**Kick-off: CNC plasma cutting table**

Small metalworking firms and technical schools cut plate with a hand torch and then grind it to a line. They want a table that cuts from a drawing. We build 20 a year. The buyer brings torch, plasma source and slats; the control cabinet is a separate job.

**Work**
- Steel plate up to 12 mm thick and 1,200 mm square (1,340 N), cut anywhere within its middle 1,050 mm square. The border is for clamps.
- Plate supports 600 to 800 mm above the floor.
- 400 mm/s in plan, reached within 0.2 s, so that small holes stay round. Path within 0.5 mm.
- 80 mm of torch lift at 40 mm/s.
- The machine finds the plate's surface itself, pressing with no more than 40 N.
- Running into an end of travel at full speed does no damage.

**Torch**
- 35 mm machine torch; it and its lead put 3 kg on the holder.
- The lead is up to 25 mm thick, must not bend tighter than 3.5 times its diameter, and gets tugged with 100 N. Buyers must be able to change torches without threading either end through anything.

**Place**
- Floor space 2.0 x 2.0 m, ceiling 3.0 m.
- No more than 150 kg, so that four people can shift it. It arrives in units of up to 30 kg, through a 0.9 m door, and goes together with hand tools.
- Indoors, with sparks, grinding dust and some damp.
- The cabinet gives 48 V DC for the drives. Earth bonding follows IEC 60204-1, and the arc's starting pulse must not upset the signals.

**Our means**
We have an ordinary machine builder's shop: welding, turning, milling, drilling, sawing, sheet work and painting. Suppliers nearby do castings, mouldings, forgings, grinding, plating, profile cutting, tube work and catalogue parts.

---

## What plate, torch and lead ask for

I let the torch cover the 1,200 mm plate's whole length and all but 6 mm of its width, so that nobody has to lay it down exactly. With room for the carriage and trucks, the frame becomes 1,500 x 1,680 mm.

I estimate the gantry at 22 kg, the carriage at 6, slide and float at 1.4 and the payload at 3. So 32.4 kg moves along the table and 10.4 kg across it. Reaching 400 mm/s in 0.2 s is 2 m/s², which needs 65 N and 21 N.

If the slats rest on two bed members only, each carries about half, 670 N.

## Four choices that set the layout

| Question | Taken | Alternative | Why it loses |
|---|---|---|---|
| Guiding the gantry | Ball-bearing rollers on square tube | Profile rails on both beams | They need two straight, parallel seats; a bolted frame of sawn tube doesn't give them |
| Driving it | A motor at each end | One motor at the near end | With the carriage at the far end, inertia twists the gantry with about 60 N m; the near truck's side guide resists 15 |
| Leading the torch lead | Overhead boom | Drag chains | Runs at least 2 x 88 = 176 mm apart, where my cross chain has 93; the lead would lie beside the signal cables and need threading |
| Frame | Bolted | Welded in one | Its smallest side is 960 mm; the door is 900 |

## Keeping a tube gantry square on tube beams

Beams and gantry are 60 x 60 x 3 tube. The loaded carriage bends the gantry by about 0.08 mm at mid-span. A beam under its 205 N share sags about 0.2 mm; 40 mm tube would sag 3.6 times as far.

Each truck has two rollers on top of the beam, two at its outer face and one below, each with two 608 bearings on an M8 axle. The near beam is the master. A sprung arm presses it against the side rollers with 188 N x 24/18 = 250 N, more than the cross drive's 195 N peak. The far side rollers stand 1.5 mm clear, so the distance between the beams may vary.

The carriage runs on a size 15 profile rail with two blocks, because the torch hangs well ahead of the tube. This rail needs only one seat, and a tapped strip inside the tube takes its 23 screws.

## Thrust at the pinions

Three NEMA 23 steppers of 2.5 N m turn 17-tooth, module 1.5 pinions. One turn moves 80.1 mm, so 400 mm/s is 300 rpm, and 4,000 microsteps give 0.02 mm each. Holding torque gives 2.5 / 0.01275, about 195 N, but I rate each motor at 75 N for its bearings. That leaves 150 N for the 65 along the table and 75 N for the 21 across it.

Each motor sits on a sprung swing plate that takes up the play in the mesh. The spring presses the pinion in with 188 x 32/98 = 61 N, or about 44 under a side motor's weight. At rated thrust the teeth part with 75 x tan 20° = 27 N. Above about 120 N of thrust a side pinion backs off, by 1 mm at most before its guides hold it. The side racks have their teeth down and the cross rack has them to the rear, away from the torch.

## Lowering the torch and finding the plate

A Tr12 screw with 8 mm lead turns at 300 rpm for 40 mm/s. A 2 mm lead would lock itself but need 1,200 rpm, where a stepper has lost much of its torque. I estimate that the motor's detent, 0.07 N m, holds the 0.03 that the load puts on an unpowered screw. The slide is an acetal block on two 12 mm rods; it also insulates the torch holder.

The clamp floats on a miniature rail with 12 mm of free lift. When the torch touches, the clamp stays behind and a switch opens, so a broken wire stops the descent too. The force is the floating weight, 3.4 kg or 33 N. The switch opens within about 2 mm, so at 40 mm/s the rest of the 12 mm leaves over 0.2 s to stop.

With a closed bore the buyer would have to slide the torch in. So the clamp's front half, its cap, comes off with two M4 screws, and the torch is laid in. The cap seats on the clamp at one side; a 1.6 mm slit at the other lets the screws pinch the torch. They make the clamp 54 mm wide, and it passes the far front buffer post with 3 mm to spare.

## A lead that hangs from above

A 40 x 2 tube stands behind the near rear leg and ends over the middle of the travel. The lead is tied along its back. The furthest corner is 879 mm aside and 1,150 below the last tie, so 1,447 mm away; 1,510 mm hang free. A 100 N tug straight down, with the dead weight, gives 155 N m on 2,160 mm³, or 72 MPa; a slanting one gives up to about 105. A sideways tug twists the mast and puts about 140 MPa on its upper mounting plate.

## Pieces at 20 a year

No piece justifies a mould or die. Laser cutting gives the sheet parts their outline, slots and most clearance holes in one step.

| Pieces | Material | Process and what it asks |
|---|---|---|
| Legs, trucks, trays, carriage plate, end guard | S235, 2 to 4 mm | Laser, fold; inside radius equals thickness, with reliefs at the decks' motor flanges and the carriage's arm |
| Beams, gantry | S235 tube | Saw, drill; threads in rivet nuts or nut plates |
| Bed members, braces | S235 angle 50 x 50 x 4 | Saw, drill; end members stop short of the side members' root radius |
| Swing, nut, boom and switch plates, motor shelf, chain arm, guide arm, bearing retainer, roller guards | S235, 3 to 6 mm | Laser; tap, ream or drill |
| Posts, stop pads, rail strip, sensor target | S235 bar | Saw; tap or drill where needed |
| Lifter plates, torch clamp and its cap | 6061-T6 | Mill |
| Slide block | Acetal | Mill; bush and nut seats in one set-up |
| Sleeves, spacers | 11SMnPb30 | Turn |
| Springs | Spring steel | Coil |
| Boom | S235 tube | Two bends in one plane |

The steel parts that we make are painted or zinc plated. Motors, racks, pinions, rails, bearings, screw, chains, sensors, buffers and connectors are bought.

A bed side member spans 1,340 mm. With 670 N spread over the plate's 1,200 mm it sees 124 N m, about 50 MPa. The torch's field lies toward the front, so slats laid lengthwise put up to 800 N on the front end member; its span is only 1,160 mm, and it sees about 112 N m.

## Cables and earth

Four shielded motor cables and five sensor cables leave a die-cast box on the near front leg through one gland; each has its own socket there for the cabinet. Two 15 x 30 drag chains take them on, with a shelf between power and signals. Earth leads of 6 mm² run from leg to gantry to carriage, on bare seats.

## Assembly and service

Braces, bed members and beams are bolted to the legs, and the diagonals matched. Then come racks, tray and boom. The gantry is lowered on before its lower rollers, motors and guide arm are fitted. The lifter is built on the bench. The gantry is squared in the slots of the near side rollers. Each motor comes off with four screws and a plug, the lifter's also with a coupling screw, and the cross rail's blocks have grease nipples.

## Check against the brief

| Target | Verdict |
|---|---|
| 1,050 mm square | Met: about 1,194 x 1,255 between sensors |
| 1,340 N plate | Met: about 50 of 235 MPa in the bed |
| Supports at 600 to 800 mm | Met: 700 and 704 |
| 400 mm/s in 0.2 s | Met on estimated masses: with the carriage at one end, that side's motor gives 41 of its 75 N |
| Path within 0.5 mm | To be tested |
| 80 mm lift, 40 mm/s | Met: about 94 between sensors; 300 rpm; 4.4 kg or 43 N to lift, of 250 N rated |
| Touch at 40 N or less | To be tested: the weight is 33 N, which leaves 7 for rail friction and the knock of touching. To stop 3.4 kg from 40 mm/s, 7 N need about 0.4 mm, which steel doesn't give, so the approach must be slower |
| End stop at full speed | To be tested; estimate up to 6 mm and 550 N a buffer, which is sold for 9 kg at rest; if it suffers, a larger one must go in. Near the far front corner the torch has 12.5 mm to a buffer post, so 6.5 remain. With the carriage's buffer 6 mm further out, for the plate's whole width, only 0.5 would remain. The slide has no buffers: it meets metal at 40 mm/s, and a stall pushes 340 N, so the test must cover that knock too |
| 35 mm torch, 3 kg | Met: the bore is 35 mm, and 29 N at 91 mm puts 2.7 of 58 N m on the float's block; near the far front corner the torch passes a buffer post with 12.5 mm to spare, its clamp with 3 |
| Lead bend 88 mm or more | 252 on the boom; the hanging part, estimated at 96, to be tested |
| 100 N tug | Met: about 140 of 235 MPa at worst, in the boom's upper plate |
| No threading | Met: the lead is only tied along its way, and the torch is laid into the clamp once the cap is off |
| 2.0 x 2.0 m, 3.0 m high | Met: about 1.77 x 1.76, 2.60 high |
| 150 kg; 30 kg units; door; hand tools | Met by estimate: 120 kg, 128 with the boom; gantry 22; the boom passes on edge; no welding on site |
| 48 V supply | Met for the drives; the sensors need 24 V as well, which has to be asked of the cabinet's builder |
| Bonding, arc pulse | To be tested |
| Sparks, dust, damp | To be tested; the racks are bare steel and lie open |

Trade-offs, all but the last still open:
- The steppers run open loop, so lost steps go unseen until the next homing. If the path test shows any, the motors need encoders.
- If one side motor stalls, its side can lag an estimated 18 mm before the drivers' alarm stops both. The cabinet must get drivers with that alarm.
- The clamp has no breakaway. A snag at the full 390 N of the two side motors can overload the float's block. A breakaway mount must be added before release.
- There are no bellows or covers over rails and racks; bearing shields and wipers are the only seals on the axes. Covers have to be drawn, and the racks kept oiled against rust.
- Near the far front corner, with the slide at its top and the carriage's buffer pressed in by more than 3 mm, a buffer post leaves the float only 8 of its 12 mm. The control has to keep the slide lower there.
- The boom's tip sags by about 10 mm.

What I don't accept is that fingers can be drawn in where pinions run into racks and rollers onto beams. A hand that lies on a beam would meet a top roller first, so a 4 mm plate is welded to the truck ahead of each, 3 mm above the beam. The rest is missed: sheet guards must also close the pinions, the side, guide and lower rollers and the inner sides of the top rollers before release, at the cost of a little weight. Their shape has to be worked out round the swinging motors, the spanner's room at the side rollers' slots and the legs that the trucks pass. The model doesn't have these further guards yet.

design.py (build123d, millimetres) builds the pieces and their assembly, and ends with product, the parts list, where each made piece names the folder of its shop programs. Its other words: bodies: what moves as one, the first standing still; joins: how the copies of a body hold; joints: a tree, each at 0 in the pose drawn; stops: copies that meet at the end of a range; loops: pins that close a linkage; couples: gears, screws, belts and cables; followers: pushed along until they touch; springs: their two ends; cables: drawn only; order: each copy with the way it comes from, and how far; show: about six seconds of the product at work; carries: the load of its use; yearly: how many are made in a year; spec: the ratings, loads, sizes and flows of such a product; drives: what moves each axis; tools: tool points with their payload. Part 1 of 3:

FILE: design.py
"""CNC plasma cutting table: a bolted frame, a tube gantry on rollers, a carriage on a profile rail and a lifter with a floating torch clamp."""
import cmath
import math
from collections import defaultdict, namedtuple

from build123d import *


# ---- Frame. The origin is the foot of the near leg's fold; x runs along the gantry, y along the beams.
WIDTH, LENGTH, HEIGHT = 1500, 1680, 960
SHEET, LEG_T, PLATE, FLAT = 2, 3, 4, 6  # thicknesses of trays, legs, trucks and tapped strips
LEG_TOP, LEG_WAIST, LEG_FOOT = 81, 186, 70  # widths of a leg's flange
WAIST_Z = (645, 725)
TUBE, TUBE_WALL, TUBE_R = 60, 3, 4  # beams and gantry
BEAM_X, BEAM_Z, BEAM_INSET = LEG_T + TUBE / 2, HEIGHT - TUBE / 2, 6
BEAM_L = LENGTH - 2 * BEAM_INSET
BEAM_BOLT_Y, BEAM_BOLTS = 40, [(-20, 19), (20, 19), (0, -19)]
NUT_PLATE = (2 * (BEAM_BOLT_Y - BEAM_INSET), 51)
ANGLE, ANGLE_T, ANGLE_ROOT = 50, 4, 7  # bed members and braces, EN 10056-1
SIDE_INSET, END_INSET = 8, LEG_T + ANGLE_T + ANGLE_ROOT + 1  # an end angle stops short of the root fillet of the side angle
BED_Z, BED_BOLTS = 675, (32, 101, 170)
BRACE_Z, BRACE_BOLTS = 150, (28, 76)
END_DROP = ANGLE / 2  # from an angle's top to its bolts; the side angles lap over the end angles
SIDE_DROP = END_DROP + ANGLE_T
Y_TRAY_L, Y_TRAY_W, Y_TRAY_H, Y_TRAY_Z = LENGTH - 6, 53, 48, 685
TRAY_BOLT = (26, 715)
TROUGH_Y, TROUGH_W, TROUGH_H = 960, 90, 30  # under the chain the tray is wider and has an outer wall
BOX_W, BOX_H, BOX_D, LID_H, BOX_WALL, BOX_R, BOX_Y, BOX_Z = 100, 160, 60, 20, 3, 8, 70, 400  # connector box
BOX_BOSSES, BOX_TAP, LID_GRIP, SEAL, SEAL_SQUEEZE = (BOX_W - 2 * BOX_R, BOX_H - 2 * BOX_R), 12, 12, 1.5, 0.4
BOX_BOLTS = [(a * BOX_BOSSES[0] / 2, b * BOX_BOSSES[1] / 2) for a in (-1, 1) for b in (-1, 1)]
SOCKETS = [(u, v) for v in (-45, -10, 25) for u in (-28, 0, 28)]  # four motors, then five sensors
SOCKET_D, SOCKET_PINS, GLAND_D, GLAND_X, GLAND_PITCH = 16, 12, 32, -32, 6.5  # GX16 sockets and an M32 gland
LEG_STUDS = [(25, 540), (25, 290)]  # earth studs for the gantry's lead and for the cabinet's

# ---- Stock racks and pinions: module 1.5, 20 degrees
MODULE, TEETH, PRESSURE, BACKLASH = 1.5, 17, 20, 0.02
PITCH_R, TOOTH_PITCH = MODULE * TEETH / 2, math.pi * MODULE
RACK, RACK_HOLE = 17, 6.5  # square bar; screws from its back
RACK_BACK = RACK - MODULE  # from the pitch line
Y_RACK_L, Y_RACK_TOP, Y_RACK_SCREWS = 1500, 933, [426 * (k - 1.5) for k in range(4)]
X_RACK_L, X_RACK_X, X_RACK_SCREWS = 1320, 725, [290 * (k - 2) for k in range(5)]
HUB_D, HUB_L, PINION_FACE, PINION_GAP, SET_SCREW_Z = 20, 13, 17, 2, 8

# ---- NEMA 23 steppers: the Z motor's shaft has a flat, the others a key to DIN 6885
MOTOR, MOTOR_PITCH, MOTOR_PILOT, MOTOR_FLANGE, MOTOR_CAP = 56.4, 47.14, 38.1, 5, 14
SHAFT_D, SHAFT_FLAT, PILOT_BORE = 8, 3.5, MOTOR_PILOT + 0.1
AXIS_MOTOR_L, AXIS_SHAFT_L, Z_MOTOR_L, Z_SHAFT_L = 100, 32, 76, 21
KEY, KEY_L, KEY_Z, KEY_SEAT, KEY_ROOF = 2, 20, 17.5, SHAFT_D / 2 - 1.2, SHAFT_D / 2 + 1
MOTOR_HOLES = [(a * MOTOR_PITCH / 2, b * MOTOR_PITCH / 2) for a in (-1, 1) for b in (-1, 1)]

# ---- Swing plates; u runs from the motor along the travel, v toward the rack. The pivot lies on the pitch line, so that both directions load the mesh alike.
# The spring's 188 N give 61 N in the mesh, 44 under a Y motor's weight, where the rated thrust parts the teeth with 27
SPRING_D, SPRING_WIRE, SPRING_COILS, SPRING_FREE, SPRING_L = 14, 2, 6, 37, 25
TONGUE_W, TONGUE_L = 7, 22  # the spring rides on a tongue of the plate
SLEEVE_D, SLEEVE_FIT, COLLAR_D, COLLAR_T, SHIM_D, SHIM_T = 8, 0.03, 15, 2, 14, 1
SLEEVE_L = SHIM_T + FLAT + 0.15  # each shim is picked from the DIN 988 thicknesses to suit its plate and the coat under it, for 0.1 to 0.2 of end play
SWING_PIVOT, SWING_GUIDES, SWING_SPRING = (98, PITCH_R), [(-20, 40), (40, -22)], (66, 2)
SWING_HOLDERS = [SWING_PIVOT, *SWING_GUIDES]
GUIDE_HOLE, PINION_HOLE = 10.5, 34  # the pinion can follow the rack 1 mm each way, a third of the teeth's depth

# ---- Stops: a pad on the moving part meets a rubber buffer on a welded post. From 400 mm/s a buffer gives about 6 mm and 550 N
POST, PAD_T, PAD_L = 16, FLAT, 22
BUFFER_D, BUFFER_TIP, BUFFER_H, BUFFER_STUD, BUFFER_PLATE = 15, 12.6, 15, 13, (13, 1.5)

# ---- Inductive sensors M12 x 1. Each runs along steel, comes to a hole or an edge so far ahead of both ends of its axis, and lets go about 3 further on
SENSOR_D, SENSOR_L, SENSOR_GAP, SENSE_HOLE = 12, 45, 2, 16
Y_WARNING, X_WARNING, Z_WARNING = 8, 5, 6
PLUG_D, PLUG_H, PLUG_BEND, PLUG_ARM, PLUG_GRIP, PLUG_CUP, MOTOR_STUB = 15, 27, 19.5, 31, 8, 8.4, 12  # M12 connectors, IEC 61076-2

# ---- Gantry; y is measured from the tube's middle
GANTRY_Y, Y_TRAVEL = 497, (257, 1522)  # from buffer to buffer
DECK_Z = 969  # top of the truck decks
GANTRY_Z, GANTRY_TOP = DECK_Z + TUBE / 2, DECK_Z + TUBE
DECK_OUT, DECK_IN, DECK_EAR, DECK_NECK = -32, 66, 86, 54
Y_MOTOR_Y, Y_MOTOR_Z = 15, Y_RACK_TOP - RACK_BACK - PITCH_R
FLANGE_X, FLANGE_W, FLANGE_FOOT = DECK_OUT + FLAT + SHIM_T, 70, 868
CHEEK_X, CHEEK_END, CHEEK_TOP, CHEEK_KNEE, CHEEK_TIP = DECK_IN + PLATE, 84, 983, 960, 870
EAR_Y, EAR_Z, Y_STOP_Z, Y_SENSOR_Y = 72, CHEEK_KNEE - PAD_L, 947, 52  # upright ears carry the stop pads
CHEEK_WINDOW = (24, 32, 939)  # width, height, z
BEARING_D, BEARING_BORE, BEARING_W = 22, 8, 7  # 608
TOP_ROLLER_Y, SIDE_ROLLER_Y = 70, 62
ROLLER_GUARD, ROLLER_GUARD_GAP, ROLLER_GUARD_Y = (44, 20), 3, TOP_ROLLER_Y + BEARING_D / 2 + 1 + PLATE / 2  # a plate ahead of each top roller, so far above the beam
TOP_ROLLER_Z, LOW_ROLLER_Z, SIDE_ROLLER_X = HEIGHT + BEARING_D / 2, HEIGHT - TUBE - BEARING_D / 2, LEG_T - BEARING_D / 2
AXLE_HOLE, ADJUST, SPACER_D, SPACER_L = 8.2, 3, 12.5, 15
# The near beam is the master rail: a sprung roller presses it against the side rollers with 250 N, and the far side rollers stand clear
GUIDE_ROLLER, GUIDE_PIVOT, GUIDE_SPRING_Y, FAR_CLEAR = (LEG_T + TUBE + BEARING_D / 2, 0), (82, -18), -42, 1.5
GUIDE_Z, GUIDE_SWING = DECK_Z - POST - SHIM_T - FLAT / 2, 6.7
GUARD_T, GUARD_X, GUARD_FOOT, GUARD_CABLE_Y, GUARD_BOLTS = LEG_T, 24, 23, 6, [(9, -20), (9, 20)]  # beyond the far end of the tube
GUARD_OUTLINE = [(-80, 0), (30, 0), (30, 62), (8, 62), (-15, 48), (-55, 40), (-80, 24)]
ARM_X, ARM_Y, ARM_W, ARM_BOLTS, ARM_STUD = (-72, 54), -8, 36, (14, 40), (-33, -12)
RAIL_L, RAIL_PITCH, RAIL_W, RAIL_H, RAIL_SINK = 1360, 60, 15, 15, 5.3  # profile rail 15
RAIL_SCREWS = [RAIL_PITCH * (k - 11) for k in range(23)]
STRIP_W = 20
X_PITCH_Y = TUBE_R - TUBE / 2 + RACK_BACK
X_TRAY_X, X_TRAY_L, X_TRAY_W, X_TRAY_H, X_TRAY_Z = 1095, 610, 48, 21, 990
X_TRAY_BOLTS, X_TRAY_BOLT_Z = (-280, 0, 280), 979
GROMMET_X, FLOOR_GROMMET, GROMMET_D, MOUTH_CLIP_X, TUBE_STUD = 710, (90, 10), 20, 20, (730, 1016)

# ---- Carriage; x is measured from the lead screw
CARRIAGE_X, X_TRAVEL = 758, (137, 1335)  # from buffer to buffer; the far one keeps the torch 12.5 from the far beam's front post
BLOCK_H, BLOCK_L, BLOCK_X, BLOCK_HOLES = 24, 61.4, 31.5, (30, 38)  # flanged ball block 15
CARRIAGE_Y = -TUBE / 2 - BLOCK_H  # rear face of the carriage plate
CARRIAGE_W, CARRIAGE_Z, CARRIAGE_RELIEF = 132, (970, 1087), (57, 986)  # the lower corners are cut back for the cheeks
REACH_X, REACH_Z, REACH_Y, REACH_PROP, REACH_STUD, FLOAT_SOCKET = 26, 1083, 76, (57, 10), (54, 14), (46, -36)  # the arm that takes the X chain
SHELF_X, SHELF_Z, SHELF_REAR = (-60, 92), REACH_Z - PLATE - PAD_L, 38
X_MOTOR_X, X_MOTOR_Y = -23, X_PITCH_Y + PITCH_R
X_PADS, X_STOP_Y, X_SENSOR, X_PLUG_TURN = (-44, -2), 2, (80, 18), 90
INNER_BOLTS = [(a * (BLOCK_X - BLOCK_HOLES[0] / 2), b * BLOCK_HOLES[1] / 2) for a in (-1, 1) for b in (-1, 1)]
OUTER_BOLTS = [(a * (BLOCK_X + BLOCK_HOLES[0] / 2), b * BLOCK_HOLES[1] / 2) for a in (-1, 1) for b in (-1, 1)]

# ---- Lifter; x and y are measured from the lead screw
LIFT_W, LIFT_T, LIFT_BACK, LIFT_Z, LIFT_H = 96, 10, 38, 856, 230
LIFT_REAR = LIFT_BACK + LIFT_T
SCREW_Y = CARRIAGE_Y - PLATE - LIFT_REAR
TOP_FRONT, BOTTOM_FRONT, END_SCREWS = -41, -17, (-38, 0, 38)
ROD_D, ROD_X, ROD_SEAT = 12, 30, 7
ROD_L = LIFT_H + 2 * ROD_SEAT - 0.5  # short of both floors, so that the end plates seat on the back
RETAINER_T, RETAINER_BORE, RETAINER_SCREWS = LEG_T, 19, [(a * 14, b * 10) for a in (-1, 1) for b in (-1, 1)]
SCREW_D, SCREW_LEAD, JOURNAL_L, SCREW_TOP = 12, 8, 18, 1070  # Tr12 x 8 P2
NUT_D, NUT_L, NUT_FLANGE, NUT_T, NUT_SCREWS = 18, 25, 32, 5, [(a * 9, b * 9) for a in (-1, 1) for b in (-1, 1)]
COUPLING_D, COUPLING_L, COUPLING_Z, COUPLING_SCREWS = 20, 30, 1055, (5, 25)
SLIDE_W, SLIDE_D, SLIDE_H, SLIDE_Z = 98, 38, 73, 889
BALL_BUSH_D, BALL_BUSH_L, BUSH_SPACER_L, BUSH_PRESS, ROD_HOLE = 21, 30, 10, 0.1, ROD_D + 2  # two LM12UU on each rod
BUSH_SPACER_D, BUSH_SEAT = BALL_BUSH_D - 0.4, 2 * BALL_BUSH_L + BUSH_SPACER_L
KEEPER_T, KEEPERS = 1, [(s * ROD_X, 14) for s in (-1, 1)]  # washers that hold the bushes on their shoulders
FRONT_W, FRONT_Z, FRONT_H = 54, 835, 181
FRONT_Y = -SLIDE_D / 2 - LIFT_T
FRONT_SCREWS = [(x, z) for x in (-14.5, 14.5) for z in (921, 953)]
MINI_L, MINI_H, MINI_SINK, MINI_TOP, MINI_BLOCK_L, MINI_HOLES, MINI_PITCH = 150, 10, 4.5, 16, 58.8, 25, 40  # miniature rail 15
MINI_Z, MINI_BLOCK_Z = FRONT_Z + FRONT_H - MINI_L / 2, 896
MINI_SCREWS = [MINI_PITCH * (k - 1.5) for k in range(4)]
FLOAT_W, FLOAT_T, FLOAT_H, FLOAT_Z, FLOAT_SINK = 62, 12, 73, 845, 3.4
FLOAT_Y = FRONT_Y - MINI_TOP - FLOAT_T
FLOAT_SCREWS = [(a * MINI_HOLES / 2, MINI_BLOCK_Z + b * MINI_HOLES / 2) for a in (-1, 1) for b in (-1, 1)]
PIN_D, PIN_L, PIN_X, FLOAT_TRAVEL = 6, 32, 20.5, 12  # two pins beside the ball block, on the torch's side, meet the float plate's edges
PIN_ZS = (FLOAT_Z - PIN_D / 2, FLOAT_Z + FLOAT_H + FLOAT_TRAVEL + PIN_D / 2)
STRIKER_D, STRIKER_L, STRIKER_X, STRIKER_Z, STRIKER_SEAT = 5, 24, -21, 864, 9
CLAMP_T, CLAMP_FOOT, CLAMP_HEEL, CLAMP_W, CLAMP_L, CLAMP_SCREWS = 16, 10, -28, 54, 69, (-14, 19)
TORCH_D, TORCH_X, TORCH_Y, SLIT, CAP_SCREWS = 35, 56, -44, 1.6, (34, 78)  # the bore takes a 35 mm machine torch, laid in from the front
Z_RANGE = (LIFT_Z + RETAINER_T - SLIDE_Z, LIFT_Z + LIFT_H - FRONT_Z - FRONT_H)
TARGET_X, TARGET_T, TARGET_L, TARGET_SCREWS = 36, LEG_T, Z_RANGE[1] - Z_RANGE[0] - 2 * Z_WARNING, (903, 949)  # the Z sensor's steel strip, on a rib of the block
RIB_X, RIB_Y, Z_SENSOR_Z = 24, LIFT_BACK - SENSOR_GAP - TARGET_T, 956
TARGET_Z = Z_SENSOR_Z - Z_RANGE[1] + Z_WARNING

# ---- Float switch: a roller-lever microswitch 20 x 10. Its slotted plate is set so that the resting float holds the lever midway in its overtravel
SWITCH_T, SWITCH_HOLES, SWITCH_TABS = 6.4, (-4.75, 4.75), (-8, 0.8, 8)
LEVER_HINGE, LEVER_L, LEVER_RISE, LEVER_SLOPE, LEVER_PRESS, LEVER_SWING, LEVER_ROLLER = (-8.6, 7.6), 16, 3.4, 12.5, 8.3, 10.5, 4.8
ROLLER_ALONG, ROLLER_OUT, _ = Vector(*LEVER_HINGE) + Vector(LEVER_L, LEVER_RISE).rotate(Axis.Z, LEVER_SLOPE - LEVER_PRESS) + Vector(0, LEVER_ROLLER / 2)
FLOAT_SWITCH = (STRIKER_X + ROLLER_ALONG, STRIKER_Z - STRIKER_D / 2 - ROLLER_OUT)
SWITCH_PLATE_X, SWITCH_PLATE_H, SWITCH_SLOTS = (-26, 16), 18, [(x, 841.5) for x in (1, 10)]

# ---- Cables, and drag chains 15 x 30 with a shelf between motor and signal cables
MOTOR_LEAD, SENSOR_LEAD, EARTH_LEAD, BRAID_D, WRAP_D, WRAP_PITCH = 6, 3.5, 5, 9, 10, 14
LUG_T, LUG_W, LUG_REACH, LUG_D, STUD_L = 1.7, 10, 18, 5.5, 16  # ring terminals on M6 weld studs
Clip = namedtuple("Clip", "d width t reach screw")
CLIPS = {"Cable clip": Clip(3, 10, 1.2, 9.5, 4), "Bundle clip": Clip(18, 12, 1.4, 17, 5)}
CARRIAGE_CLIP, SLIDE_CLIP_X = (53.5, 41), -22
CHAIN_W, CHAIN_H, CHAIN_BORE, CHAIN_PITCH, CHAIN_PIN, LINK_TURN, LINK_PLAY = 41, 22, (30, 15), 25, 6, 32, 0.3
CHAIN_END, CHAIN_FLOOR, CHAIN_SCREWS = 37, (CHAIN_H - CHAIN_BORE[1]) / 2, (6, 16)
COMB_L, COMB_T, TIE_AT, TIE_W, TIE_T = 14, 2, 8, 3.6, 1.2  # a tie holds the cables on each bracket's tongue
Y_CHAIN_X, Y_CHAIN_MOUTH, Y_CHAIN_ANCHOR, Y_LINKS = -63, -12, 1008, 41
X_CHAIN_Y, X_CHAIN_MOUTH, X_CHAIN_ANCHOR, X_LINKS = 55, 44, 818, 33

# ---- Boom for the torch lead, behind the near rear leg and on its bolts. The lead is tied along the boom's back and hangs over the middle of the travel
BOOM_D, BOOM_WALL, BOOM_BEND, BOOM_REACH, BOOM_TURN = 40, 2, 220, 1225, -55
BOOM_STUDS, BOOM_HOLE, BOOM_PLATE_H, BOOM_PLATE_EDGE = BED_BOLTS[:2], 7, 80, 15
BOOM_X, BOOM_Z, BOOM_TOP, BOOM_TIP = sum(BOOM_STUDS) / 2, BRACE_Z + 20, 2550, 2250
BOOM_CAP_D, BOOM_CAP_T, BOOM_CAP_L, BOOM_CAP_NOSE = BOOM_D - 2 * BOOM_WALL + 1, 5, 13, 5
BOOM_TIE_W, BOOM_TIE_T, BOOM_TIE_PITCH = 7.6, 1.6, 380
BOOM_TIES = [15, *[60 + BOOM_TIE_PITCH * k for k in range(10)]]  # from the tip, where two carry what hangs
TORCH_LEAD, TORCH_RISE = 25, 300  # the thickest lead, and how far over the clamp it leaves a machine torch
LEAD_OFFSET = (BOOM_D + TORCH_LEAD) / 2

# ---- Fasteners, by thread; cap screws are class 12.9, the others 8.8 or better, and those without a lock nut get medium thread locker
PITCH = {2: 0.4, 3: 0.5, 4: 0.7, 5: 0.8, 6: 1, 8: 1.25, SENSOR_D: 1}
CLEAR = {3: 3.4, 4: 4.5, 5: 5.5, 6: 6.6}
CAP_HEAD = {2: (3.8, 1.5), 3: (5.5, 2.5), 4: (7, 3), 5: (8.5, 4), 6: (10, 5), 8: (13, 6)}  # diameter, key
SMALL_KEY = {3: 2, 4: 2.5, 5: 3, 6: 4}
BUTTON_HEAD = {4: 7.6, 5: 9.5, 6: 10.5}
NUT = {4: (7, 3.2, 5), 5: (8, 4.7, 6.2), 6: (10, 5.2, 7), 8: (13, 6.8, 9.2)}  # across flats, height, height with insert
WASHER = {3: (7, 3.2, 0.5), 6: (12, 6.4, 1.6), 8: (16, 8.4, 1.6)}  # outside, bore, thickness
SINK, WASHER_T = 2.24, WASHER[6][2]
RIVET_HOLE, RIVET_HEAD, RIVET_L, RIVET_NECK = 7, 9, 11, 5.5  # countersunk rivet nuts M5 in the tubes' walls
LEAD_IN, REAM_STOCK, REAM_ROOM = 0.5, 0.2, 1

RIGHT, REAR, UP = Vector(1, 0, 0), Vector(0, 1, 0), Vector(0, 0, 1)
LEFT, FRONT, DOWN = -RIGHT, -REAR, -UP
ON_BASE, HANGING = (Align.CENTER, Align.CENTER, Align.MIN), (Align.CENTER, Align.CENTER, Align.MAX)

# ---- Drilled holes, in each piece's own coordinates. kind: drill, tap, ream or bore; sink: a countersink's diameter; seat: a counterbore
Holes = namedtuple("Holes", "points along d depth kind blind sink seat", defaults=("drill", False, 0, None))


def angle_holes(span, bolts, drop):
    return [Holes([(s * (span / 2 - u), 0, -drop) for s in (-1, 1) for u in bolts], REAR, CLEAR[6], ANGLE_T)]


def rack_holes(screws):
    return [Holes([(x, -RACK / 2, RACK_HOLE - RACK_BACK) for x in screws], REAR, CLEAR[5], RACK)]


ANGLES = {"bed_end_angle": (WIDTH, BED_BOLTS, END_DROP), "bed_side_angle": (LENGTH, BED_BOLTS, SIDE_DROP),
          "end_brace": (WIDTH, BRACE_BOLTS, END_DROP), "side_brace": (LENGTH, BRACE_BOLTS, SIDE_DROP)}
ANGLE_L = {name: span - 2 * (END_INSET if span == WIDTH else SIDE_INSET) for name, (span, _, _) in ANGLES.items()}


def sense_holes(travel, sensor, warning):
    """The middles of the two holes whose edges a sensor meets ahead of the ends of that travel."""
    return [end + sensor + s * (SENSE_HOLE / 2 - warning) for end, s in zip(travel, (-1, 1))]


def beam_holes(inward):
    outer = -inward.X * TUBE / 2
    return [Holes([(outer, s * (LENGTH / 2 - BEAM_BOLT_Y) + u, v) for s in (-1, 1) for u, v in BEAM_BOLTS], inward, CLEAR[6], TUBE_WALL),
            Holes([(outer, y, Y_RACK_TOP - RACK_HOLE - BEAM_Z) for y in Y_RACK_SCREWS], inward, RIVET_HOLE, TUBE_WALL, sink=RIVET_HEAD),
            Holes([(-outer, y - LENGTH / 2, Y_STOP_Z - BEAM_Z) for y in sense_holes(Y_TRAVEL, Y_SENSOR_Y, Y_WARNING)], -inward, SENSE_HOLE, TUBE_WALL)]


def flange_holes(inward):
    return Holes([(FLANGE_X * inward.X, Y_MOTOR_Y + u, Y_MOTOR_Z - DECK_Z + v) for u, v in SWING_HOLDERS], inward, 4, PLATE, "tap")


HOLES = {
    **{name: angle_holes(*sizes) for name, sizes in ANGLES.items()},
    "near_beam": beam_holes(RIGHT),
    "far_beam": beam_holes(LEFT),
    "beam_nut_plate": [Holes([(u, v, FLAT / 2) for u, v in BEAM_BOLTS], DOWN, 6, FLAT, "tap")],
    "lower_boom_plate": [Holes([(x, FLAT, 0) for x in BRACE_BOLTS], FRONT, BOOM_HOLE, FLAT)],
    "upper_boom_plate": [Holes([(x, FLAT, 0) for x in BOOM_STUDS], FRONT, 6, FLAT, "tap")],
    "y_rack": rack_holes(Y_RACK_SCREWS),
    "x_rack": rack_holes(X_RACK_SCREWS),
    "pinion": [Holes([(0, HUB_D / 2, SET_SCREW_Z)], FRONT, 4, HUB_D / 2 - KEY_ROOF + 0.5, "tap")],
    "post": [Holes([(0, 0, POST / 2)], DOWN, 4, POST, "tap")],
    "swing_plate": [Holes([(u, v, FLAT / 2) for u, v in MOTOR_HOLES], DOWN, 5, FLAT, "tap"), Holes([(*SWING_PIVOT, FLAT / 2)], DOWN, SLEEVE_D, FLAT, "ream")],
    "guide_arm": [Holes([(*GUIDE_ROLLER, -FLAT / 2)], UP, 8, FLAT, "tap"), Holes([(*GUIDE_PIVOT, -FLAT / 2)], UP, SLEEVE_D, FLAT, "ream")],
    "gantry_tube": [
        Holes([(x, -TUBE / 2, 0) for x in RAIL_SCREWS], REAR, CLEAR[4], TUBE_WALL),
        Holes([(x - WIDTH / 2, X_SENSOR[1], TUBE / 2) for x in sense_holes(X_TRAVEL, X_SENSOR[0], X_WARNING)], DOWN, SENSE_HOLE, TUBE_WALL),
        Holes([(X_RACK_X - WIDTH / 2 + x, X_PITCH_Y - RACK_BACK + RACK_HOLE, TUBE / 2) for x in X_RACK_SCREWS] + [(x - WIDTH / 2, ARM_Y, TUBE / 2) for x in ARM_BOLTS],
              DOWN, RIVET_HOLE, TUBE_WALL, sink=RIVET_HEAD),
        Holes([(X_TRAY_X - WIDTH / 2 + x, TUBE / 2, X_TRAY_BOLT_Z - GANTRY_Z) for x in X_TRAY_BOLTS], FRONT, RIVET_HOLE, TUBE_WALL, sink=RIVET_HEAD),
        Holes([(s * (WIDTH / 2 - FLOOR_GROMMET[0]), FLOOR_GROMMET[1], -TUBE / 2) for s in (-1, 1)], UP, GROMMET_D, TUBE_WALL),
        Holes([(MOUTH_CLIP_X - WIDTH / 2, TUBE / 2, CLIPS["Bundle clip"].reach)], FRONT, CLEAR[5], TUBE_WALL),
        Holes([(GROMMET_X - WIDTH / 2, TUBE / 2, 0)], FRONT, GROMMET_D, TUBE_WALL)],
    "rail_strip": [Holes([(x, -FLAT / 2, 0) for x in RAIL_SCREWS], REAR, 4, FLAT, "tap")],
    "near_deck": [flange_holes(RIGHT)],
    "far_deck": [flange_holes(LEFT), Holes([(x, y, 0) for x, y in GUARD_BOLTS], DOWN, 4, PLATE, "tap")],
    "truck_cheek": [Holes([(Y_SENSOR_Y, Y_STOP_Z - DECK_Z, PLATE / 2)], DOWN, SENSOR_D, PLATE, "tap")],
    "chain_arm": [Holes([(Y_CHAIN_X, Y_CHAIN_MOUTH - ARM_Y + u, PLATE) for u in CHAIN_SCREWS], DOWN, 4, PLATE, "tap")],
    "carriage_plate": [
        Holes([(x, -PLATE, z) for x, z in OUTER_BOLTS], REAR, CLEAR[5], PLATE, sink=5 * SINK),
        Holes([(s * CARRIAGE_CLIP[0], -PLATE, CARRIAGE_CLIP[1]) for s in (-1, 1)], REAR, 4, PLATE, "tap"),
        Holes([(X_CHAIN_MOUTH + u, X_CHAIN_Y - CARRIAGE_Y, REACH_Z - GANTRY_Z) for u in CHAIN_SCREWS], DOWN, 4, PLATE, "tap"),
        Holes([(FLOAT_SOCKET[0], FLOAT_SOCKET[1] - CARRIAGE_Y, REACH_Z - GANTRY_Z)], DOWN, SENSOR_D, PLATE, "tap")],
    "motor_shelf": [Holes([(X_MOTOR_X + u, X_MOTOR_Y - v, 0) for u, v in SWING_HOLDERS], DOWN, 4, PLATE, "tap"), Holes([(*X_SENSOR, 0)], DOWN, SENSOR_D, PLATE, "tap")],
    "lifter_back": [
        Holes([(x, 0, GANTRY_Z - LIFT_Z + z) for x, z in INNER_BOLTS], REAR, CLEAR[5], LIFT_T),
        Holes([(-26, 0, 210)], REAR, CLEAR[3], LIFT_T),
        Holes([(TARGET_X, 0, Z_SENSOR_Z - LIFT_Z)], REAR, SENSOR_D, LIFT_T, "tap"),
        Holes([(x, LIFT_T / 2, LIFT_H) for x in END_SCREWS], DOWN, 4, 12, "tap", True),
        Holes([(x, LIFT_T / 2, 0) for x in END_SCREWS], UP, 4, 12, "tap", True)],
    "lifter_top": [
        Holes([(s * ROD_X, 0, 0) for s in (-1, 1)], UP, ROD_D, ROD_SEAT, "bore", True),
        Holes([(x, y, 0) for x, y in MOTOR_HOLES], UP, 5, LIFT_T, "tap"),
        Holes([(x, LIFT_BACK + LIFT_T / 2, LIFT_T) for x in END_SCREWS], DOWN, CLEAR[4], LIFT_T, sink=4 * SINK)],
    "lifter_bottom": [
        Holes([(s * ROD_X, 0, 0) for s in (-1, 1)], DOWN, ROD_D, ROD_SEAT, "bore", True),
        Holes([(0, 0, 0)], DOWN, RETAINER_BORE, LIFT_T),
        Holes([(0, 0, 0)], DOWN, BEARING_D, BEARING_W, "bore", True),
        Holes([(x, y, 0) for x, y in RETAINER_SCREWS], DOWN, 3, LIFT_T, "tap"),
        Holes([(x, LIFT_BACK + LIFT_T / 2, -LIFT_T) for x in END_SCREWS], UP, CLEAR[4], LIFT_T, sink=4 * SINK)],
    "bearing_retainer": [Holes([(x, y, RETAINER_T) for x, y in RETAINER_SCREWS], DOWN, CLEAR[3], RETAINER_T, sink=3 * SINK)],
    "slide_block": [
        Holes([(x, 0, SLIDE_H) for x in (-ROD_X, 0, ROD_X)], DOWN, ROD_HOLE, SLIDE_H),
        Holes([(s * ROD_X, 0, SLIDE_H) for s in (-1, 1)], DOWN, BALL_BUSH_D - BUSH_PRESS, BUSH_SEAT, "bore", True),
        Holes([(0, 0, SLIDE_H)], DOWN, NUT_D, NUT_L - NUT_T + 1, "bore", True),
        Holes([(x, y, SLIDE_H) for x, y in NUT_SCREWS], DOWN, 3, 13, "tap", True),
        Holes([(x, y, SLIDE_H) for x, y in KEEPERS], DOWN, 4, 13, "tap", True),
        Holes([(x, -SLIDE_D / 2, z - SLIDE_Z) for x, z in FRONT_SCREWS], REAR, 4, 17, "tap", True),
        Holes([(TARGET_X, RIB_Y, z - SLIDE_Z) for z in TARGET_SCREWS], FRONT, 3, 9, "tap", True)],
    "sensor_target": [Holes([(0, TARGET_T, z - TARGET_Z) for z in TARGET_SCREWS], FRONT, CLEAR[3], TARGET_T, sink=3 * SINK)],
    "slide_plate": [
        Holes([(x, 0, z - FRONT_Z) for x, z in FRONT_SCREWS], REAR, CLEAR[4], LIFT_T, sink=4 * SINK),
        Holes([(0, 0, MINI_Z - FRONT_Z + z) for z in MINI_SCREWS], REAR, 3, LIFT_T, "tap"),
        Holes([(PIN_X, 0, z - FRONT_Z) for z in PIN_ZS], REAR, PIN_D, LIFT_T, "ream"),
        Holes([(x, 0, z - FRONT_Z) for x, z in SWITCH_SLOTS], REAR, 3, LIFT_T, "tap"),
        Holes([(SLIDE_CLIP_X, LIFT_T / 2, 0)], UP, 4, 7, "tap", True)],
    "switch_plate": [Holes([(FLOAT_SWITCH[0] + u, -PLATE, FLOAT_SWITCH[1] - FRONT_Z) for u in SWITCH_HOLES], REAR, 2, PLATE, "tap")],
    "float_plate": [
        Holes([(x, 0, z - FLOAT_Z) for x, z in FLOAT_SCREWS], REAR, CLEAR[3], FLOAT_T, seat=(6, FLOAT_SINK)),
        Holes([(x, 0, CLAMP_T / 2) for x in CLAMP_SCREWS], REAR, 5, FLOAT_T, "tap"),
        Holes([(STRIKER_X, FLOAT_T, STRIKER_Z - FLOAT_Z)], FRONT, STRIKER_D, STRIKER_SEAT, "ream", True)],
    "torch_clamp": [
        Holes([(x, -CLAMP_FOOT, CLAMP_T / 2) for x in CLAMP_SCREWS], REAR, CLEAR[5], CLAMP_FOOT),
        Holes([(x, TORCH_Y, CLAMP_T / 2) for x in CAP_SCREWS], REAR, 4, 12, "tap", True)],
    "clamp_cap": [Holes([(x, -CLAMP_L, CLAMP_T / 2) for x in CAP_SCREWS], REAR, CLEAR[4], CLAMP_L + TORCH_Y)],
}


# ======================================================================== features

def spot(point, way, x_way=None):
    """A place whose z axis points that way."""
    square = RIGHT if abs(way.X) < 1e-6 else UP.cross(way)
    return Plane(Vector(point), x_way or square, way).location


def drill(piece):
    """Cuts a piece's drilled holes. A blind thread has three pitches of tap drill under it; a reamed or bored seat (H7) has a lead-in."""
    for h in HOLES[piece]:
        with Locations(*[spot(p, h.along) for p in h.points]):
            Cylinder(h.d / 2, h.depth, align=ON_BASE, mode=Mode.SUBTRACT)
            if h.kind == "tap" and h.blind:
                Cylinder((h.d - PITCH[h.d]) / 2, h.depth + 3 * PITCH[h.d], align=ON_BASE, mode=Mode.SUBTRACT)
            if h.kind == "ream" and h.blind:
                Cylinder((h.d - REAM_STOCK) / 2, h.depth + REAM_ROOM, align=ON_BASE, mode=Mode.SUBTRACT)
            if h.sink or h.kind in ("ream", "bore"):
                mouth = h.sink or h.d + 2 * LEAD_IN
                Cone(mouth / 2, h.d / 2, (mouth - h.d) / 2, align=ON_BASE, mode=Mode.SUBTRACT)
            if h.seat:
                Cylinder(h.seat[0] / 2, h.seat[1], align=ON_BASE, mode=Mode.SUBTRACT)


def fold(centre, face_a, face_b, length, t):
    """A right-angle bend, one thickness in radius inside, between the outer faces that look those two ways."""
    with BuildSketch(Plane(Vector(centre), face_a, face_a.cross(face_b))) as quarter:
        Circle(2 * t)
        Circle(t, mode=Mode.SUBTRACT)
        Rectangle(2 * t, 2 * t, align=Align.MIN, mode=Mode.INTERSECT)
    extrude(quarter.sketch, length / 2, both=True)


def outline(*corners):
    """A polygon; a corner (u, v, r) is rounded."""
    with BuildSketch() as shape:
        Polygon(*[c[:2] for c in corners], align=None)
        for u, v, r in (c for c in corners if len(c) == 3):
            fillet(shape.vertices().sort_by_distance((u, v, 0))[0], r)
    return shape.sketch


def pierce(points, d, slot=None):
    """Cut holes in a sketch; with a direction in degrees they are slots for adjustment."""
    with Locations(*points):
        if slot is None:
            Circle(d / 2, mode=Mode.SUBTRACT)
        else:
            SlotCenterToCenter(ADJUST, d, rotation=slot, mode=Mode.SUBTRACT)


def spring_tongue(seat, way):
    """Corners of the tongue that stands that way from a spring's seat, in the order of an outline."""
    seat, side = Vector(seat), UP.cross(way) * TONGUE_W / 2
    return [(p.X, p.Y, r) for p, r in ((seat - side, 0.5), (seat - side + way * TONGUE_L, 1.5), (seat + side + way * TONGUE_L, 1.5), (seat + side, 0.5))]


def drive_openings(motor_at, toward):
    """Cuts the pinion's hole in the sketch of a swing plate's carrier, and the notch for the spring and its post; toward is the sign of v."""
    pierce([motor_at], PINION_HOLE)
    with Locations((motor_at[0] + SWING_SPRING[0], motor_at[1] + toward * (SWING_SPRING[1] - SPRING_L))):
        RectangleRounded(POST + 0.2, 2 * (SPRING_L + ADJUST), 2, mode=Mode.SUBTRACT)


def square_tube(name, plane, length):
    with BuildPart() as tube:
        with BuildSketch(plane):
            RectangleRounded(TUBE, TUBE, TUBE_R)
            RectangleRounded(TUBE - 2 * TUBE_WALL, TUBE - 2 * TUBE_WALL, TUBE_R - TUBE_WALL, mode=Mode.SUBTRACT)
        extrude(amount=length / 2, both=True)
        drill(name)
    return tube.part


def sleeve(d, bore, length, edge=0.3):
    with BuildPart() as ring:
        Cylinder(d / 2, length, align=ON_BASE)
        chamfer(ring.edges().filter_by(GeomType.CIRCLE), edge)
        if bore:
            Hole(bore / 2)
    return ring.part


# ======================================================================== frame

def folded_leg(box_holes):
    """Both flanges have the same outline and bolt holes; the side flange also takes the tray, and on one hand the connector box."""
    root = 2 * LEG_T
    with BuildPart() as leg:
        for plane, side in ((Plane.XZ.offset(-LEG_T), False), (Plane.YZ, True)):
            with BuildSketch(plane):
                add(outline((root, 0), (LEG_FOOT, 0, 2), (LEG_WAIST, WAIST_Z[0], 40), (LEG_WAIST, WAIST_Z[1], 20), (LEG_TOP, HEIGHT - TUBE, 10), (LEG_TOP, HEIGHT, 2), (root, HEIGHT)))
                pierce([(BEAM_BOLT_Y + u, BEAM_Z + v) for u, v in BEAM_BOLTS] + [(u, BED_Z) for u in BED_BOLTS] + [(u, BRACE_Z) for u in BRACE_BOLTS], CLEAR[6])
                if side:
                    pierce([TRAY_BOLT], CLEAR[6])
                if side and box_holes:
                    pierce([(BOX_Y + u, BOX_Z + v) for u, v in BOX_BOLTS], CLEAR[4])
            extrude(amount=LEG_T)
        fold((root, root, HEIGHT / 2), LEFT, FRONT, HEIGHT, LEG_T)
    return leg.part


def make_leg_a():
    return folded_leg(box_holes=True)


def make_leg_b():
    return mirror(folded_leg(box_holes=False), Plane.YZ)


def make_near_beam():
    return square_tube("near_beam", Plane.XZ, BEAM_L)


def make_far_beam():
    return square_tube("far_beam", Plane.XZ, BEAM_L)


def make_beam_nut_plate():
    with BuildPart() as plate:
        with BuildSketch():
            RectangleRounded(*NUT_PLATE, 2)
        extrude(amount=FLAT / 2, both=True)
        drill("beam_nut_plate")
    return plate.part


def angle_bar(name):
    """The heel lies on the x axis; one flange hangs down, the other points into the frame."""
    # The rolled root fillet is left out, and nothing stands in its room
    with BuildPart() as bar:
        with BuildSketch(Plane.YZ):
            Polygon((0, 0), (0, -ANGLE), (ANGLE_T, -ANGLE), (ANGLE_T, -ANGLE_T), (ANGLE, -ANGLE_T), (ANGLE, 0), align=None)
        extrude(amount=ANGLE_L[name] / 2, both=True)
        drill(name)
    return bar.part


def make_bed_end_angle():
    return angle_bar("bed_end_angle")


def make_bed_side_angle():
    return angle_bar("bed_side_angle")


def make_end_brace():
    return angle_bar("end_brace")


def make_side_brace():
    return angle_bar("side_brace")


def make_y_tray():
    """The back stands against the legs; the floor, whose top is z = 0, points outward."""
    end, step, root = Y_TRAY_L / 2, TROUGH_Y - LENGTH / 2, 2 * SHEET - TROUGH_W
    with BuildPart() as tray:
        with BuildSketch(Plane.YZ):
            add(outline((-end, SHEET), (end, SHEET), (end, Y_TRAY_H, 6), (-end, Y_TRAY_H, 6)))
            pierce([(s * (LENGTH / 2 - TRAY_BOLT[0]), TRAY_BOLT[1] - Y_TRAY_Z) for s in (-1, 1)], CLEAR[6], slot=0)
        with BuildSketch(Plane.YZ.offset(SHEET - TROUGH_W)):
            add(outline((step, SHEET), (end, SHEET), (end, TROUGH_H, 6), (step, TROUGH_H, 6)))
        with BuildSketch():
            add(outline((-2 * SHEET, -end), (-2 * SHEET, end), (root, end), (root, step), (root + 12, step, 6), (-Y_TRAY_W, step - 60, 6), (-Y_TRAY_W, -end, 6)))
            pierce([(Y_CHAIN_X, Y_CHAIN_ANCHOR - LENGTH / 2 + u) for u in CHAIN_SCREWS], CLEAR[4])
        extrude(amount=-SHEET)
        fold((-2 * SHEET, 0, SHEET), RIGHT, DOWN, Y_TRAY_L, SHEET)
        fold((root, (step + end) / 2, SHEET), LEFT, DOWN, end - step, SHEET)
    return tray.part


def boom_line():
    """The boom's centre line, from its tip to its foot on the z axis."""
    with BuildLine(Plane.XZ) as centre:
        FilletPolyline((BOOM_REACH, BOOM_TIP), (BOOM_REACH, BOOM_TOP), (0, BOOM_TOP), (0, BOOM_Z), radius=BOOM_BEND)
    return Wire(centre.line.edges())


def make_cable_boom():
    path = boom_line()
    with BuildPart() as boom:
        with BuildSketch(Plane(path @ 0, RIGHT, UP)):
            Circle(BOOM_D / 2)
            Circle(BOOM_D / 2 - BOOM_WALL, mode=Mode.SUBTRACT)
        sweep(path=path)
    return boom.part


def boom_plate(name, bolts):
    """Lies on the leg at y = 0, its bolts level with the origin."""
    with BuildPart() as plate:
        with BuildSketch(Plane.XZ):
            with Locations((sum(bolts) / 2, BOOM_PLATE_H / 2 - BOOM_PLATE_EDGE)):
                RectangleRounded(bolts[1] - bolts[0] + 2 * BOOM_PLATE_EDGE, BOOM_PLATE_H, 4)
        extrude(amount=-FLAT)
        drill(name)
    return plate.part


def make_lower_boom_plate():
    return boom_plate("lower_boom_plate", BRACE_BOLTS)


def make_upper_boom_plate():
    return boom_plate("upper_boom_plate", BOOM_STUDS)


def make_post():
    with BuildPart() as post:
        Box(POST, POST, POST)
        drill("post")
    return post.part


def make_stop_pad():
    with BuildPart() as pad:
        Box(POST, PAD_T, PAD_L)
    return pad.part


# ======================================================================== gantry

def make_gantry_tube():
    return square_tube("gantry_tube", Plane.YZ, WIDTH)


def make_rail_strip():
    with BuildPart() as strip:
        Box(RAIL_L, FLAT, STRIP_W)
        drill("rail_strip")
    return strip.part


def make_near_deck():
    """The tube is welded on at z = 0. Two ears carry the side rollers; the motor's swing plate hangs on the flange folded down between them."""
    root, front, rear = FLANGE_X + 2 * PLATE, Y_MOTOR_Y - FLANGE_W / 2, Y_MOTOR_Y + FLANGE_W / 2
    foot, shaft, tail = FLANGE_FOOT - DECK_Z, Y_MOTOR_Z - DECK_Z, Y_MOTOR_Y + SWING_PIVOT[0] + 12
    with BuildPart() as deck:
        with BuildSketch():
            add(outline((DECK_OUT, -DECK_EAR, 4), (5, -DECK_EAR, 4), (6, -62, 4), (14, -DECK_NECK, 4), (DECK_IN, -DECK_NECK),
                        (DECK_IN, DECK_NECK), (14, DECK_NECK, 4), (6, 62, 4), (5, DECK_EAR, 4), (DECK_OUT, DECK_EAR, 4)))
            with Locations((DECK_OUT, Y_MOTOR_Y)):
                Rectangle(2 * (root - DECK_OUT), FLANGE_W, mode=Mode.SUBTRACT)
            with Locations((DECK_OUT, front - PLATE / 2), (DECK_OUT, rear + PLATE / 2)):  # bend reliefs
                SlotCenterToCenter(2 * (root - DECK_OUT + 1), PLATE, mode=Mode.SUBTRACT)
            pierce([(SIDE_ROLLER_X, s * SIDE_ROLLER_Y) for s in (-1, 1)], AXLE_HOLE, slot=0)
        extrude(amount=-PLATE)
        fold((root, Y_MOTOR_Y, -2 * PLATE), UP, LEFT, FLANGE_W, PLATE)
        with BuildSketch(Plane.YZ.offset(FLANGE_X)):
            add(outline((front, foot, 4), (tail - 20, foot, 4), (tail, shaft, 4), (tail, shaft + 24, 4), (rear, shaft + 34, 4), (rear, -2 * PLATE), (front, -2 * PLATE)))
            drive_openings((Y_MOTOR_Y, shaft), 1)
        extrude(amount=PLATE)
        drill("near_deck")
    return deck.part


def make_far_deck():
    other_hand = mirror(make_near_deck(), Plane.YZ)
    with BuildPart() as deck:
        add(other_hand)
        drill("far_deck")
    return deck.part


def make_truck_cheek():
    """Stands inside the beam: top rollers at its upper corners, a stop pad on the upright ear under each, the lower roller at its tip."""
    top, knee, ear, tip, notch = CHEEK_TOP - DECK_Z, CHEEK_KNEE - DECK_Z, EAR_Z - DECK_Z, CHEEK_TIP - DECK_Z, TUBE / 2 + 1
    half = [(CHEEK_END * (ear - tip) / (knee - tip), ear, 4), (EAR_Y, ear, 1), (EAR_Y, knee + 1, 1), (CHEEK_END, knee + 1, 4), (CHEEK_END, top, 6), (notch, top, 2), (notch, 0, 2)]
    with BuildPart() as cheek:
        with BuildSketch():
            add(outline((0, tip, 12), *half, *[(-y, z, r) for y, z, r in reversed(half)]))
            with Locations((0, CHEEK_WINDOW[2] - DECK_Z)):
                RectangleRounded(*CHEEK_WINDOW[:2], 4, mode=Mode.SUBTRACT)
            pierce([(s * TOP_ROLLER_Y, TOP_ROLLER_Z - DECK_Z) for s in (-1, 1)], AXLE_HOLE)
            pierce([(0, LOW_ROLLER_Z - DECK_Z)], AXLE_HOLE, slot=90)
        extrude(amount=PLATE / 2, both=True)
        drill("truck_cheek")
    return cheek.part


def make_roller_spacer():
    return sleeve(SPACER_D, AXLE_HOLE, SPACER_L)


def make_roller_guard():
    """Goes ahead of a top roller, so that a hand on the beam isn't drawn in."""
    with BuildPart() as guard:
        Box(ROLLER_GUARD[0], PLATE, ROLLER_GUARD[1])
    return guard.part


def make_swing_plate():
    """Carries a motor at the origin; it is turned over for the far side."""
    edge, tail, seat = 33, SWING_PIVOT[0] + 11, SWING_SPRING[1]
    lobe, crown = SWING_GUIDES[1][0] + 12, SWING_GUIDES[0][1] + 12
    with BuildPart() as plate:
        with BuildSketch():
            add(outline((-edge, -edge - 1, 4), (lobe, -edge - 1, 4), (lobe, seat, 3), *spring_tongue(SWING_SPRING, FRONT), (tail, seat, 4), (tail, 2 * PITCH_R - seat, 4),
                        (edge, edge, 10), (-8, crown, 6), (-edge, crown, 6)))
            pierce([(0, 0)], MOTOR_PILOT + 0.4)
            pierce(SWING_GUIDES, GUIDE_HOLE)
        extrude(amount=FLAT / 2, both=True)
        drill("swing_plate")
    return plate.part


def make_guide_arm():
    """Reaches through the near cheek's window with its roller; the tongue meets the cheek before the cheek can meet the beam."""
    seat, back = CHEEK_X + SPRING_L, CHEEK_X + 2
    with BuildPart() as arm:
        extrude(outline((DECK_IN, 9, 4), (DECK_IN, -9, 3), (back, -9, 1), (back, -28, 4), (seat, -31, 2), *spring_tongue((seat, GUIDE_SPRING_Y), LEFT),
                        (seat, GUIDE_SPRING_Y - 9, 2), (seat + 10, GUIDE_SPRING_Y - 9, 4), (seat + 10, -22, 6), (GUIDE_PIVOT[0], 9, 6)), FLAT / 2, both=True)
        drill("guide_arm")
    return arm.part


def make_pivot_sleeve():
    """Its screw clamps it to the carrier at z = 0; the plate stays free under the collar."""
    with BuildPart() as bush:
        Cylinder((SLEEVE_D - SLEEVE_FIT) / 2, SLEEVE_L, align=ON_BASE)
        with Locations((0, 0, SLEEVE_L)):
            Cylinder(COLLAR_D / 2, COLLAR_T, align=ON_BASE)
        ends = bush.edges().filter_by(GeomType.CIRCLE).sort_by(Axis.Z)
        chamfer([ends[0], ends[-1]], 0.3)
        Hole(CLEAR[4] / 2)
    return bush.part


def make_spring():
    with BuildPart() as spring:
        Cylinder(SPRING_D / 2, SPRING_L, align=ON_BASE)
        Hole(SPRING_D / 2 - SPRING_WIRE)
    return spring.part


def make_end_guard():
    """Shields the tube's far end; the far motor's cable leaves through its grommet."""
    bend, foot = 2 * GUARD_T, (-45, GUARD_OUTLINE[1][0])
    with BuildPart() as guard:
        with BuildSketch(Plane.YZ.offset(GUARD_X)):
            add(outline(*[(y, z, 4) if z else (y, bend) for y, z in GUARD_OUTLINE]))
            pierce([(GUARD_CABLE_Y, TUBE / 2)], GROMMET_D)
            pierce([(-62, 14)], CLEAR[6])
        extrude(amount=-GUARD_T)
        fold((GUARD_X - bend, sum(foot) / 2, bend), RIGHT, DOWN, foot[1] - foot[0], GUARD_T)
        with BuildSketch():
            add(outline((GUARD_X - GUARD_FOOT, foot[0], 3), (GUARD_X - bend, foot[0]), (GUARD_X - bend, foot[1]), (GUARD_X - GUARD_FOOT, foot[1], 3)))
            pierce(GUARD_BOLTS, CLEAR[4])
        extrude(amount=GUARD_T)
    return guard.part


def make_chain_arm():
    with BuildPart() as arm:
        with BuildSketch():
            with Locations((sum(ARM_X) / 2, 0)):
                RectangleRounded(ARM_X[1] - ARM_X[0], ARM_W, 3)
            pierce([(x, 0) for x in ARM_BOLTS], CLEAR[5])
        extrude(amount=PLATE)
        drill("chain_arm")
    return arm.part

def make_x_tray():
    """The lip hangs against the gantry's rear face; the floor's top is z = 0."""
    end, bend = X_TRAY_L / 2, 2 * SHEET
    with BuildPart() as tray:
        with BuildSketch():
            add(outline((-end, bend), (end, bend), (end, X_TRAY_W, 4), (-end, X_TRAY_W, 4)))
            pierce([(X_CHAIN_ANCHOR - X_TRAY_X + u, X_CHAIN_Y - TUBE / 2) for u in CHAIN_SCREWS], CLEAR[4])
        extrude(amount=-SHEET)
        fold((0, bend, -bend), UP, FRONT, X_TRAY_L, SHEET)
        with BuildSketch(Plane.XZ):
            add(outline((-end, -X_TRAY_H, 4), (end, -X_TRAY_H, 4), (end, -bend), (-end, -bend)))
            pierce([(x, X_TRAY_BOLT_Z - X_TRAY_Z) for x in X_TRAY_BOLTS], CLEAR[5])
        extrude(amount=-SHEET)
    return tray.part


# ======================================================================== carriage and lifter

def make_carriage_plate():
    """The origin is on the rear face, level with the rail. An arm folds back over the gantry for the X chain."""
    half, foot, top = CARRIAGE_W / 2, CARRIAGE_Z[0] - GANTRY_Z, CARRIAGE_Z[1] - GANTRY_Z
    root, waist, step = REACH_Z - GANTRY_Z - 2 * PLATE, CARRIAGE_RELIEF[0], CARRIAGE_RELIEF[1] - GANTRY_Z
    with BuildPart() as plate:
        with BuildSketch(Plane.XZ):
            add(outline((-half, step, 4), (-waist, step, 3), (-waist, foot, 4), (waist, foot, 4), (waist, step, 3), (half, step, 4),
                        (half, root), (REACH_X - PLATE, root), (REACH_X - PLATE, top, 3), (-half, top, 4)))
            with Locations((REACH_X - PLATE / 2, root)):  # bend relief
                SlotCenterToCenter(PLATE / 2, PLATE, rotation=90, mode=Mode.SUBTRACT)
            pierce(INNER_BOLTS, CLEAR[5])
        extrude(amount=PLATE)
        fold(((REACH_X + half) / 2, PLATE, root), UP, FRONT, half - REACH_X, PLATE)
        with BuildSketch(Plane.XY.offset(REACH_Z - GANTRY_Z)):
            add(outline((REACH_X, PLATE), (half, PLATE), (half, REACH_Y - CARRIAGE_Y, 4), (REACH_X, REACH_Y - CARRIAGE_Y, 4)))
        extrude(amount=-PLATE)
        drill("carriage_plate")
    return plate.part


def make_motor_shelf():
    """The X motor's swing plate lies over z = 0; the stop pads hang below."""
    (left, right), half = SHELF_X, CARRIAGE_W / 2
    with BuildPart() as shelf:
        with BuildSketch():
            add(outline((left, CARRIAGE_Y), (half, CARRIAGE_Y), (right, -20, 4), (right, TUBE / 2, 4), (half, SHELF_REAR, 4), (left, SHELF_REAR, 4)))
            drive_openings((X_MOTOR_X, X_MOTOR_Y), -1)
        extrude(amount=-PLATE)
        drill("motor_shelf")
    return shelf.part


def upright_plate(name, width, t, height):
    """Its front face lies on y = 0 and its foot on z = 0."""
    with BuildPart() as plate:
        Box(width, t, height, align=(Align.CENTER, Align.MIN, Align.MIN))
        drill(name)
    return plate.part


def make_lifter_back():
    return upright_plate("lifter_back", LIFT_W, LIFT_T, LIFT_H)


def make_slide_plate():
    return upright_plate("slide_plate", FRONT_W, LIFT_T, FRONT_H)


def make_float_plate():
    return upright_plate("float_plate", FLOAT_W, FLOAT_T, FLOAT_H)


def make_sensor_target():
    return upright_plate("sensor_target", STRIP_W, TARGET_T, TARGET_L)


def make_switch_plate():
    """Its back lies on the slide plate at y = 0."""
    with BuildPart() as plate:
        with BuildSketch(Plane.XZ):
            with Locations((sum(SWITCH_PLATE_X) / 2, SWITCH_PLATE_H / 2)):
                RectangleRounded(SWITCH_PLATE_X[1] - SWITCH_PLATE_X[0], SWITCH_PLATE_H, 2)
            pierce([(x, z - FRONT_Z) for x, z in SWITCH_SLOTS], CLEAR[3], slot=90)
        extrude(amount=PLATE)
        drill("switch_plate")
    return plate.part


def make_bush_spacer():
    return sleeve(BUSH_SPACER_D, ROD_HOLE, BUSH_SPACER_L)


def lifter_end(front):
    return outline((-LIFT_W / 2, front, 2), (LIFT_W / 2, front, 2), (LIFT_W / 2, LIFT_REAR), (-LIFT_W / 2, LIFT_REAR))


def make_lifter_top():
    with BuildPart() as plate:
        extrude(lifter_end(TOP_FRONT), LIFT_T)
        with Locations((0, 0, LIFT_T)):  # NEMA 23 pilot
            CounterSinkHole(PILOT_BORE / 2, PILOT_BORE / 2 + LEAD_IN, counter_sink_angle=90)
        drill("lifter_top")
    return plate.part


def make_lifter_bottom():
    with BuildPart() as plate:
        extrude(lifter_end(BOTTOM_FRONT), -LIFT_T)
        drill("lifter_bottom")
    return plate.part


def make_bearing_retainer():
    with BuildPart() as plate:
        with BuildSketch():
            RectangleRounded(42, -2 * BOTTOM_FRONT, 4)
            pierce([(0, 0)], RETAINER_BORE)
        extrude(amount=RETAINER_T)
        drill("bearing_retainer")
    return plate.part


def make_slide_block():
    w, d = SLIDE_W / 2, SLIDE_D / 2
    with BuildPart() as block:
        extrude(outline((-w, -d, 4), (w, -d, 4), (w, RIB_Y, 4), (RIB_X, RIB_Y, 2), (RIB_X, d, 11), (-w, d, 4)), SLIDE_H)
        drill("slide_block")
    return block.part


def clamp_half(name, shape):
    """Each half has its side of the torch's bore."""
    with BuildPart() as half:
        extrude(shape, CLAMP_T)
        with Locations((TORCH_X, TORCH_Y, CLAMP_T)):
            CounterSinkHole(TORCH_D / 2, TORCH_D / 2 + LEAD_IN, counter_sink_angle=90)
        drill(name)
    return half.part


def make_torch_clamp():
    """The foot lies against the float plate at y = 0; the torch is laid in from the front."""
    left, right = TORCH_X - CLAMP_W / 2, TORCH_X + CLAMP_W / 2
    return clamp_half("torch_clamp", outline((CLAMP_HEEL, 0), (CLAMP_HEEL, -CLAMP_FOOT, 2), (left, -CLAMP_FOOT, 5), (left, TORCH_Y), (right, TORCH_Y), (right, 0, 4)))


def make_clamp_cap():
    """Lies where the clamp has it, and seats on it at the left; the slit at the right lets the screws pinch the torch."""
    left, right = TORCH_X - CLAMP_W / 2, TORCH_X + CLAMP_W / 2
    return clamp_half("clamp_cap", outline((left, -CLAMP_L, 1), (right, -CLAMP_L, 1), (right, TORCH_Y - SLIT), (TORCH_X, TORCH_Y - SLIT), (TORCH_X, TORCH_Y), (left, TORCH_Y)))


# ======================================================================== bought parts

def key_socket(top, key, depth):
    with BuildSketch(Plane.XY.offset(top)) as hexagon:
        RegularPolygon(key / 2, 6, major_radius=False)
    extrude(hexagon.sketch, -depth, mode=Mode.SUBTRACT)


def make_screw(kind, d, length):
    """Cap (ISO 4762), Button (ISO 7380), Countersunk (ISO 10642) or Set (ISO 4026)."""
    with BuildPart() as screw:
        Cylinder(d / 2, length, align=HANGING)
        chamfer(screw.edges().group_by(Axis.Z)[0], min(0.12 * d, 0.6))
        if kind == "Cap":
            Cylinder(CAP_HEAD[d][0] / 2, d, align=ON_BASE)
            chamfer(screw.edges().group_by(Axis.Z)[-1], 0.09 * d)
            key_socket(d, CAP_HEAD[d][1], 0.55 * d)
        elif kind == "Button":
            r, h = BUTTON_HEAD[d] / 2, 0.55 * d
            with BuildSketch(Plane.XZ):
                with BuildLine():
                    Polyline((0.45 * r, h), (0, h), (0, 0), (r, 0), (r, 0.15 * h))
                    ThreePointArc((r, 0.15 * h), (0.78 * r, 0.66 * h), (0.45 * r, h))
                make_face()
            revolve(axis=Axis.Z)
            key_socket(h, SMALL_KEY[d], 0.35 * d)
        elif kind == "Countersunk":
            Cone(d / 2, SINK * d / 2, (SINK - 1) * d / 2, align=HANGING)
            key_socket(0, SMALL_KEY[d], 0.44 * d)
        else:
            key_socket(0, d / 2, 0.39 * length)
    return screw.part


def make_nut(d, locking=False):
    flats, height, over_insert = NUT[d]
    with BuildPart() as nut:
        add(sleeve(flats * 1.16, 0, height, flats * 0.085))
        with BuildSketch():
            RegularPolygon(flats / 2, 6, major_radius=False)
        extrude(amount=height, mode=Mode.INTERSECT)
        if locking:
            with Locations((0, 0, height)):
                Cone(0.47 * flats, 0.4 * flats, over_insert - height, align=ON_BASE)
        Hole(d / 2)
    return nut.part


def make_washer(d):
    return sleeve(*WASHER[d], 0.1)


def make_shim():
    return sleeve(SHIM_D, SLEEVE_D + 0.1, SHIM_T, 0.1)


def make_keeper_washer():
    return sleeve(12, 4.3, KEEPER_T, 0.1)


def make_rivet_nut():
    # At its set length, head flush at z = 0; the collar that its neck folds to behind the wall is left out
    with BuildPart() as nut:
        Cylinder(RIVET_HOLE / 2, RIVET_L, align=HANGING)
        chamfer(nut.edges().group_by(Axis.Z)[0], 0.4)
        Cone(RIVET_HOLE / 2, RIVET_HEAD / 2, (RIVET_HEAD - RIVET_HOLE) / 2, align=HANGING)
        CounterBoreHole(2.5, 2.8, RIVET_NECK)
    return nut.part
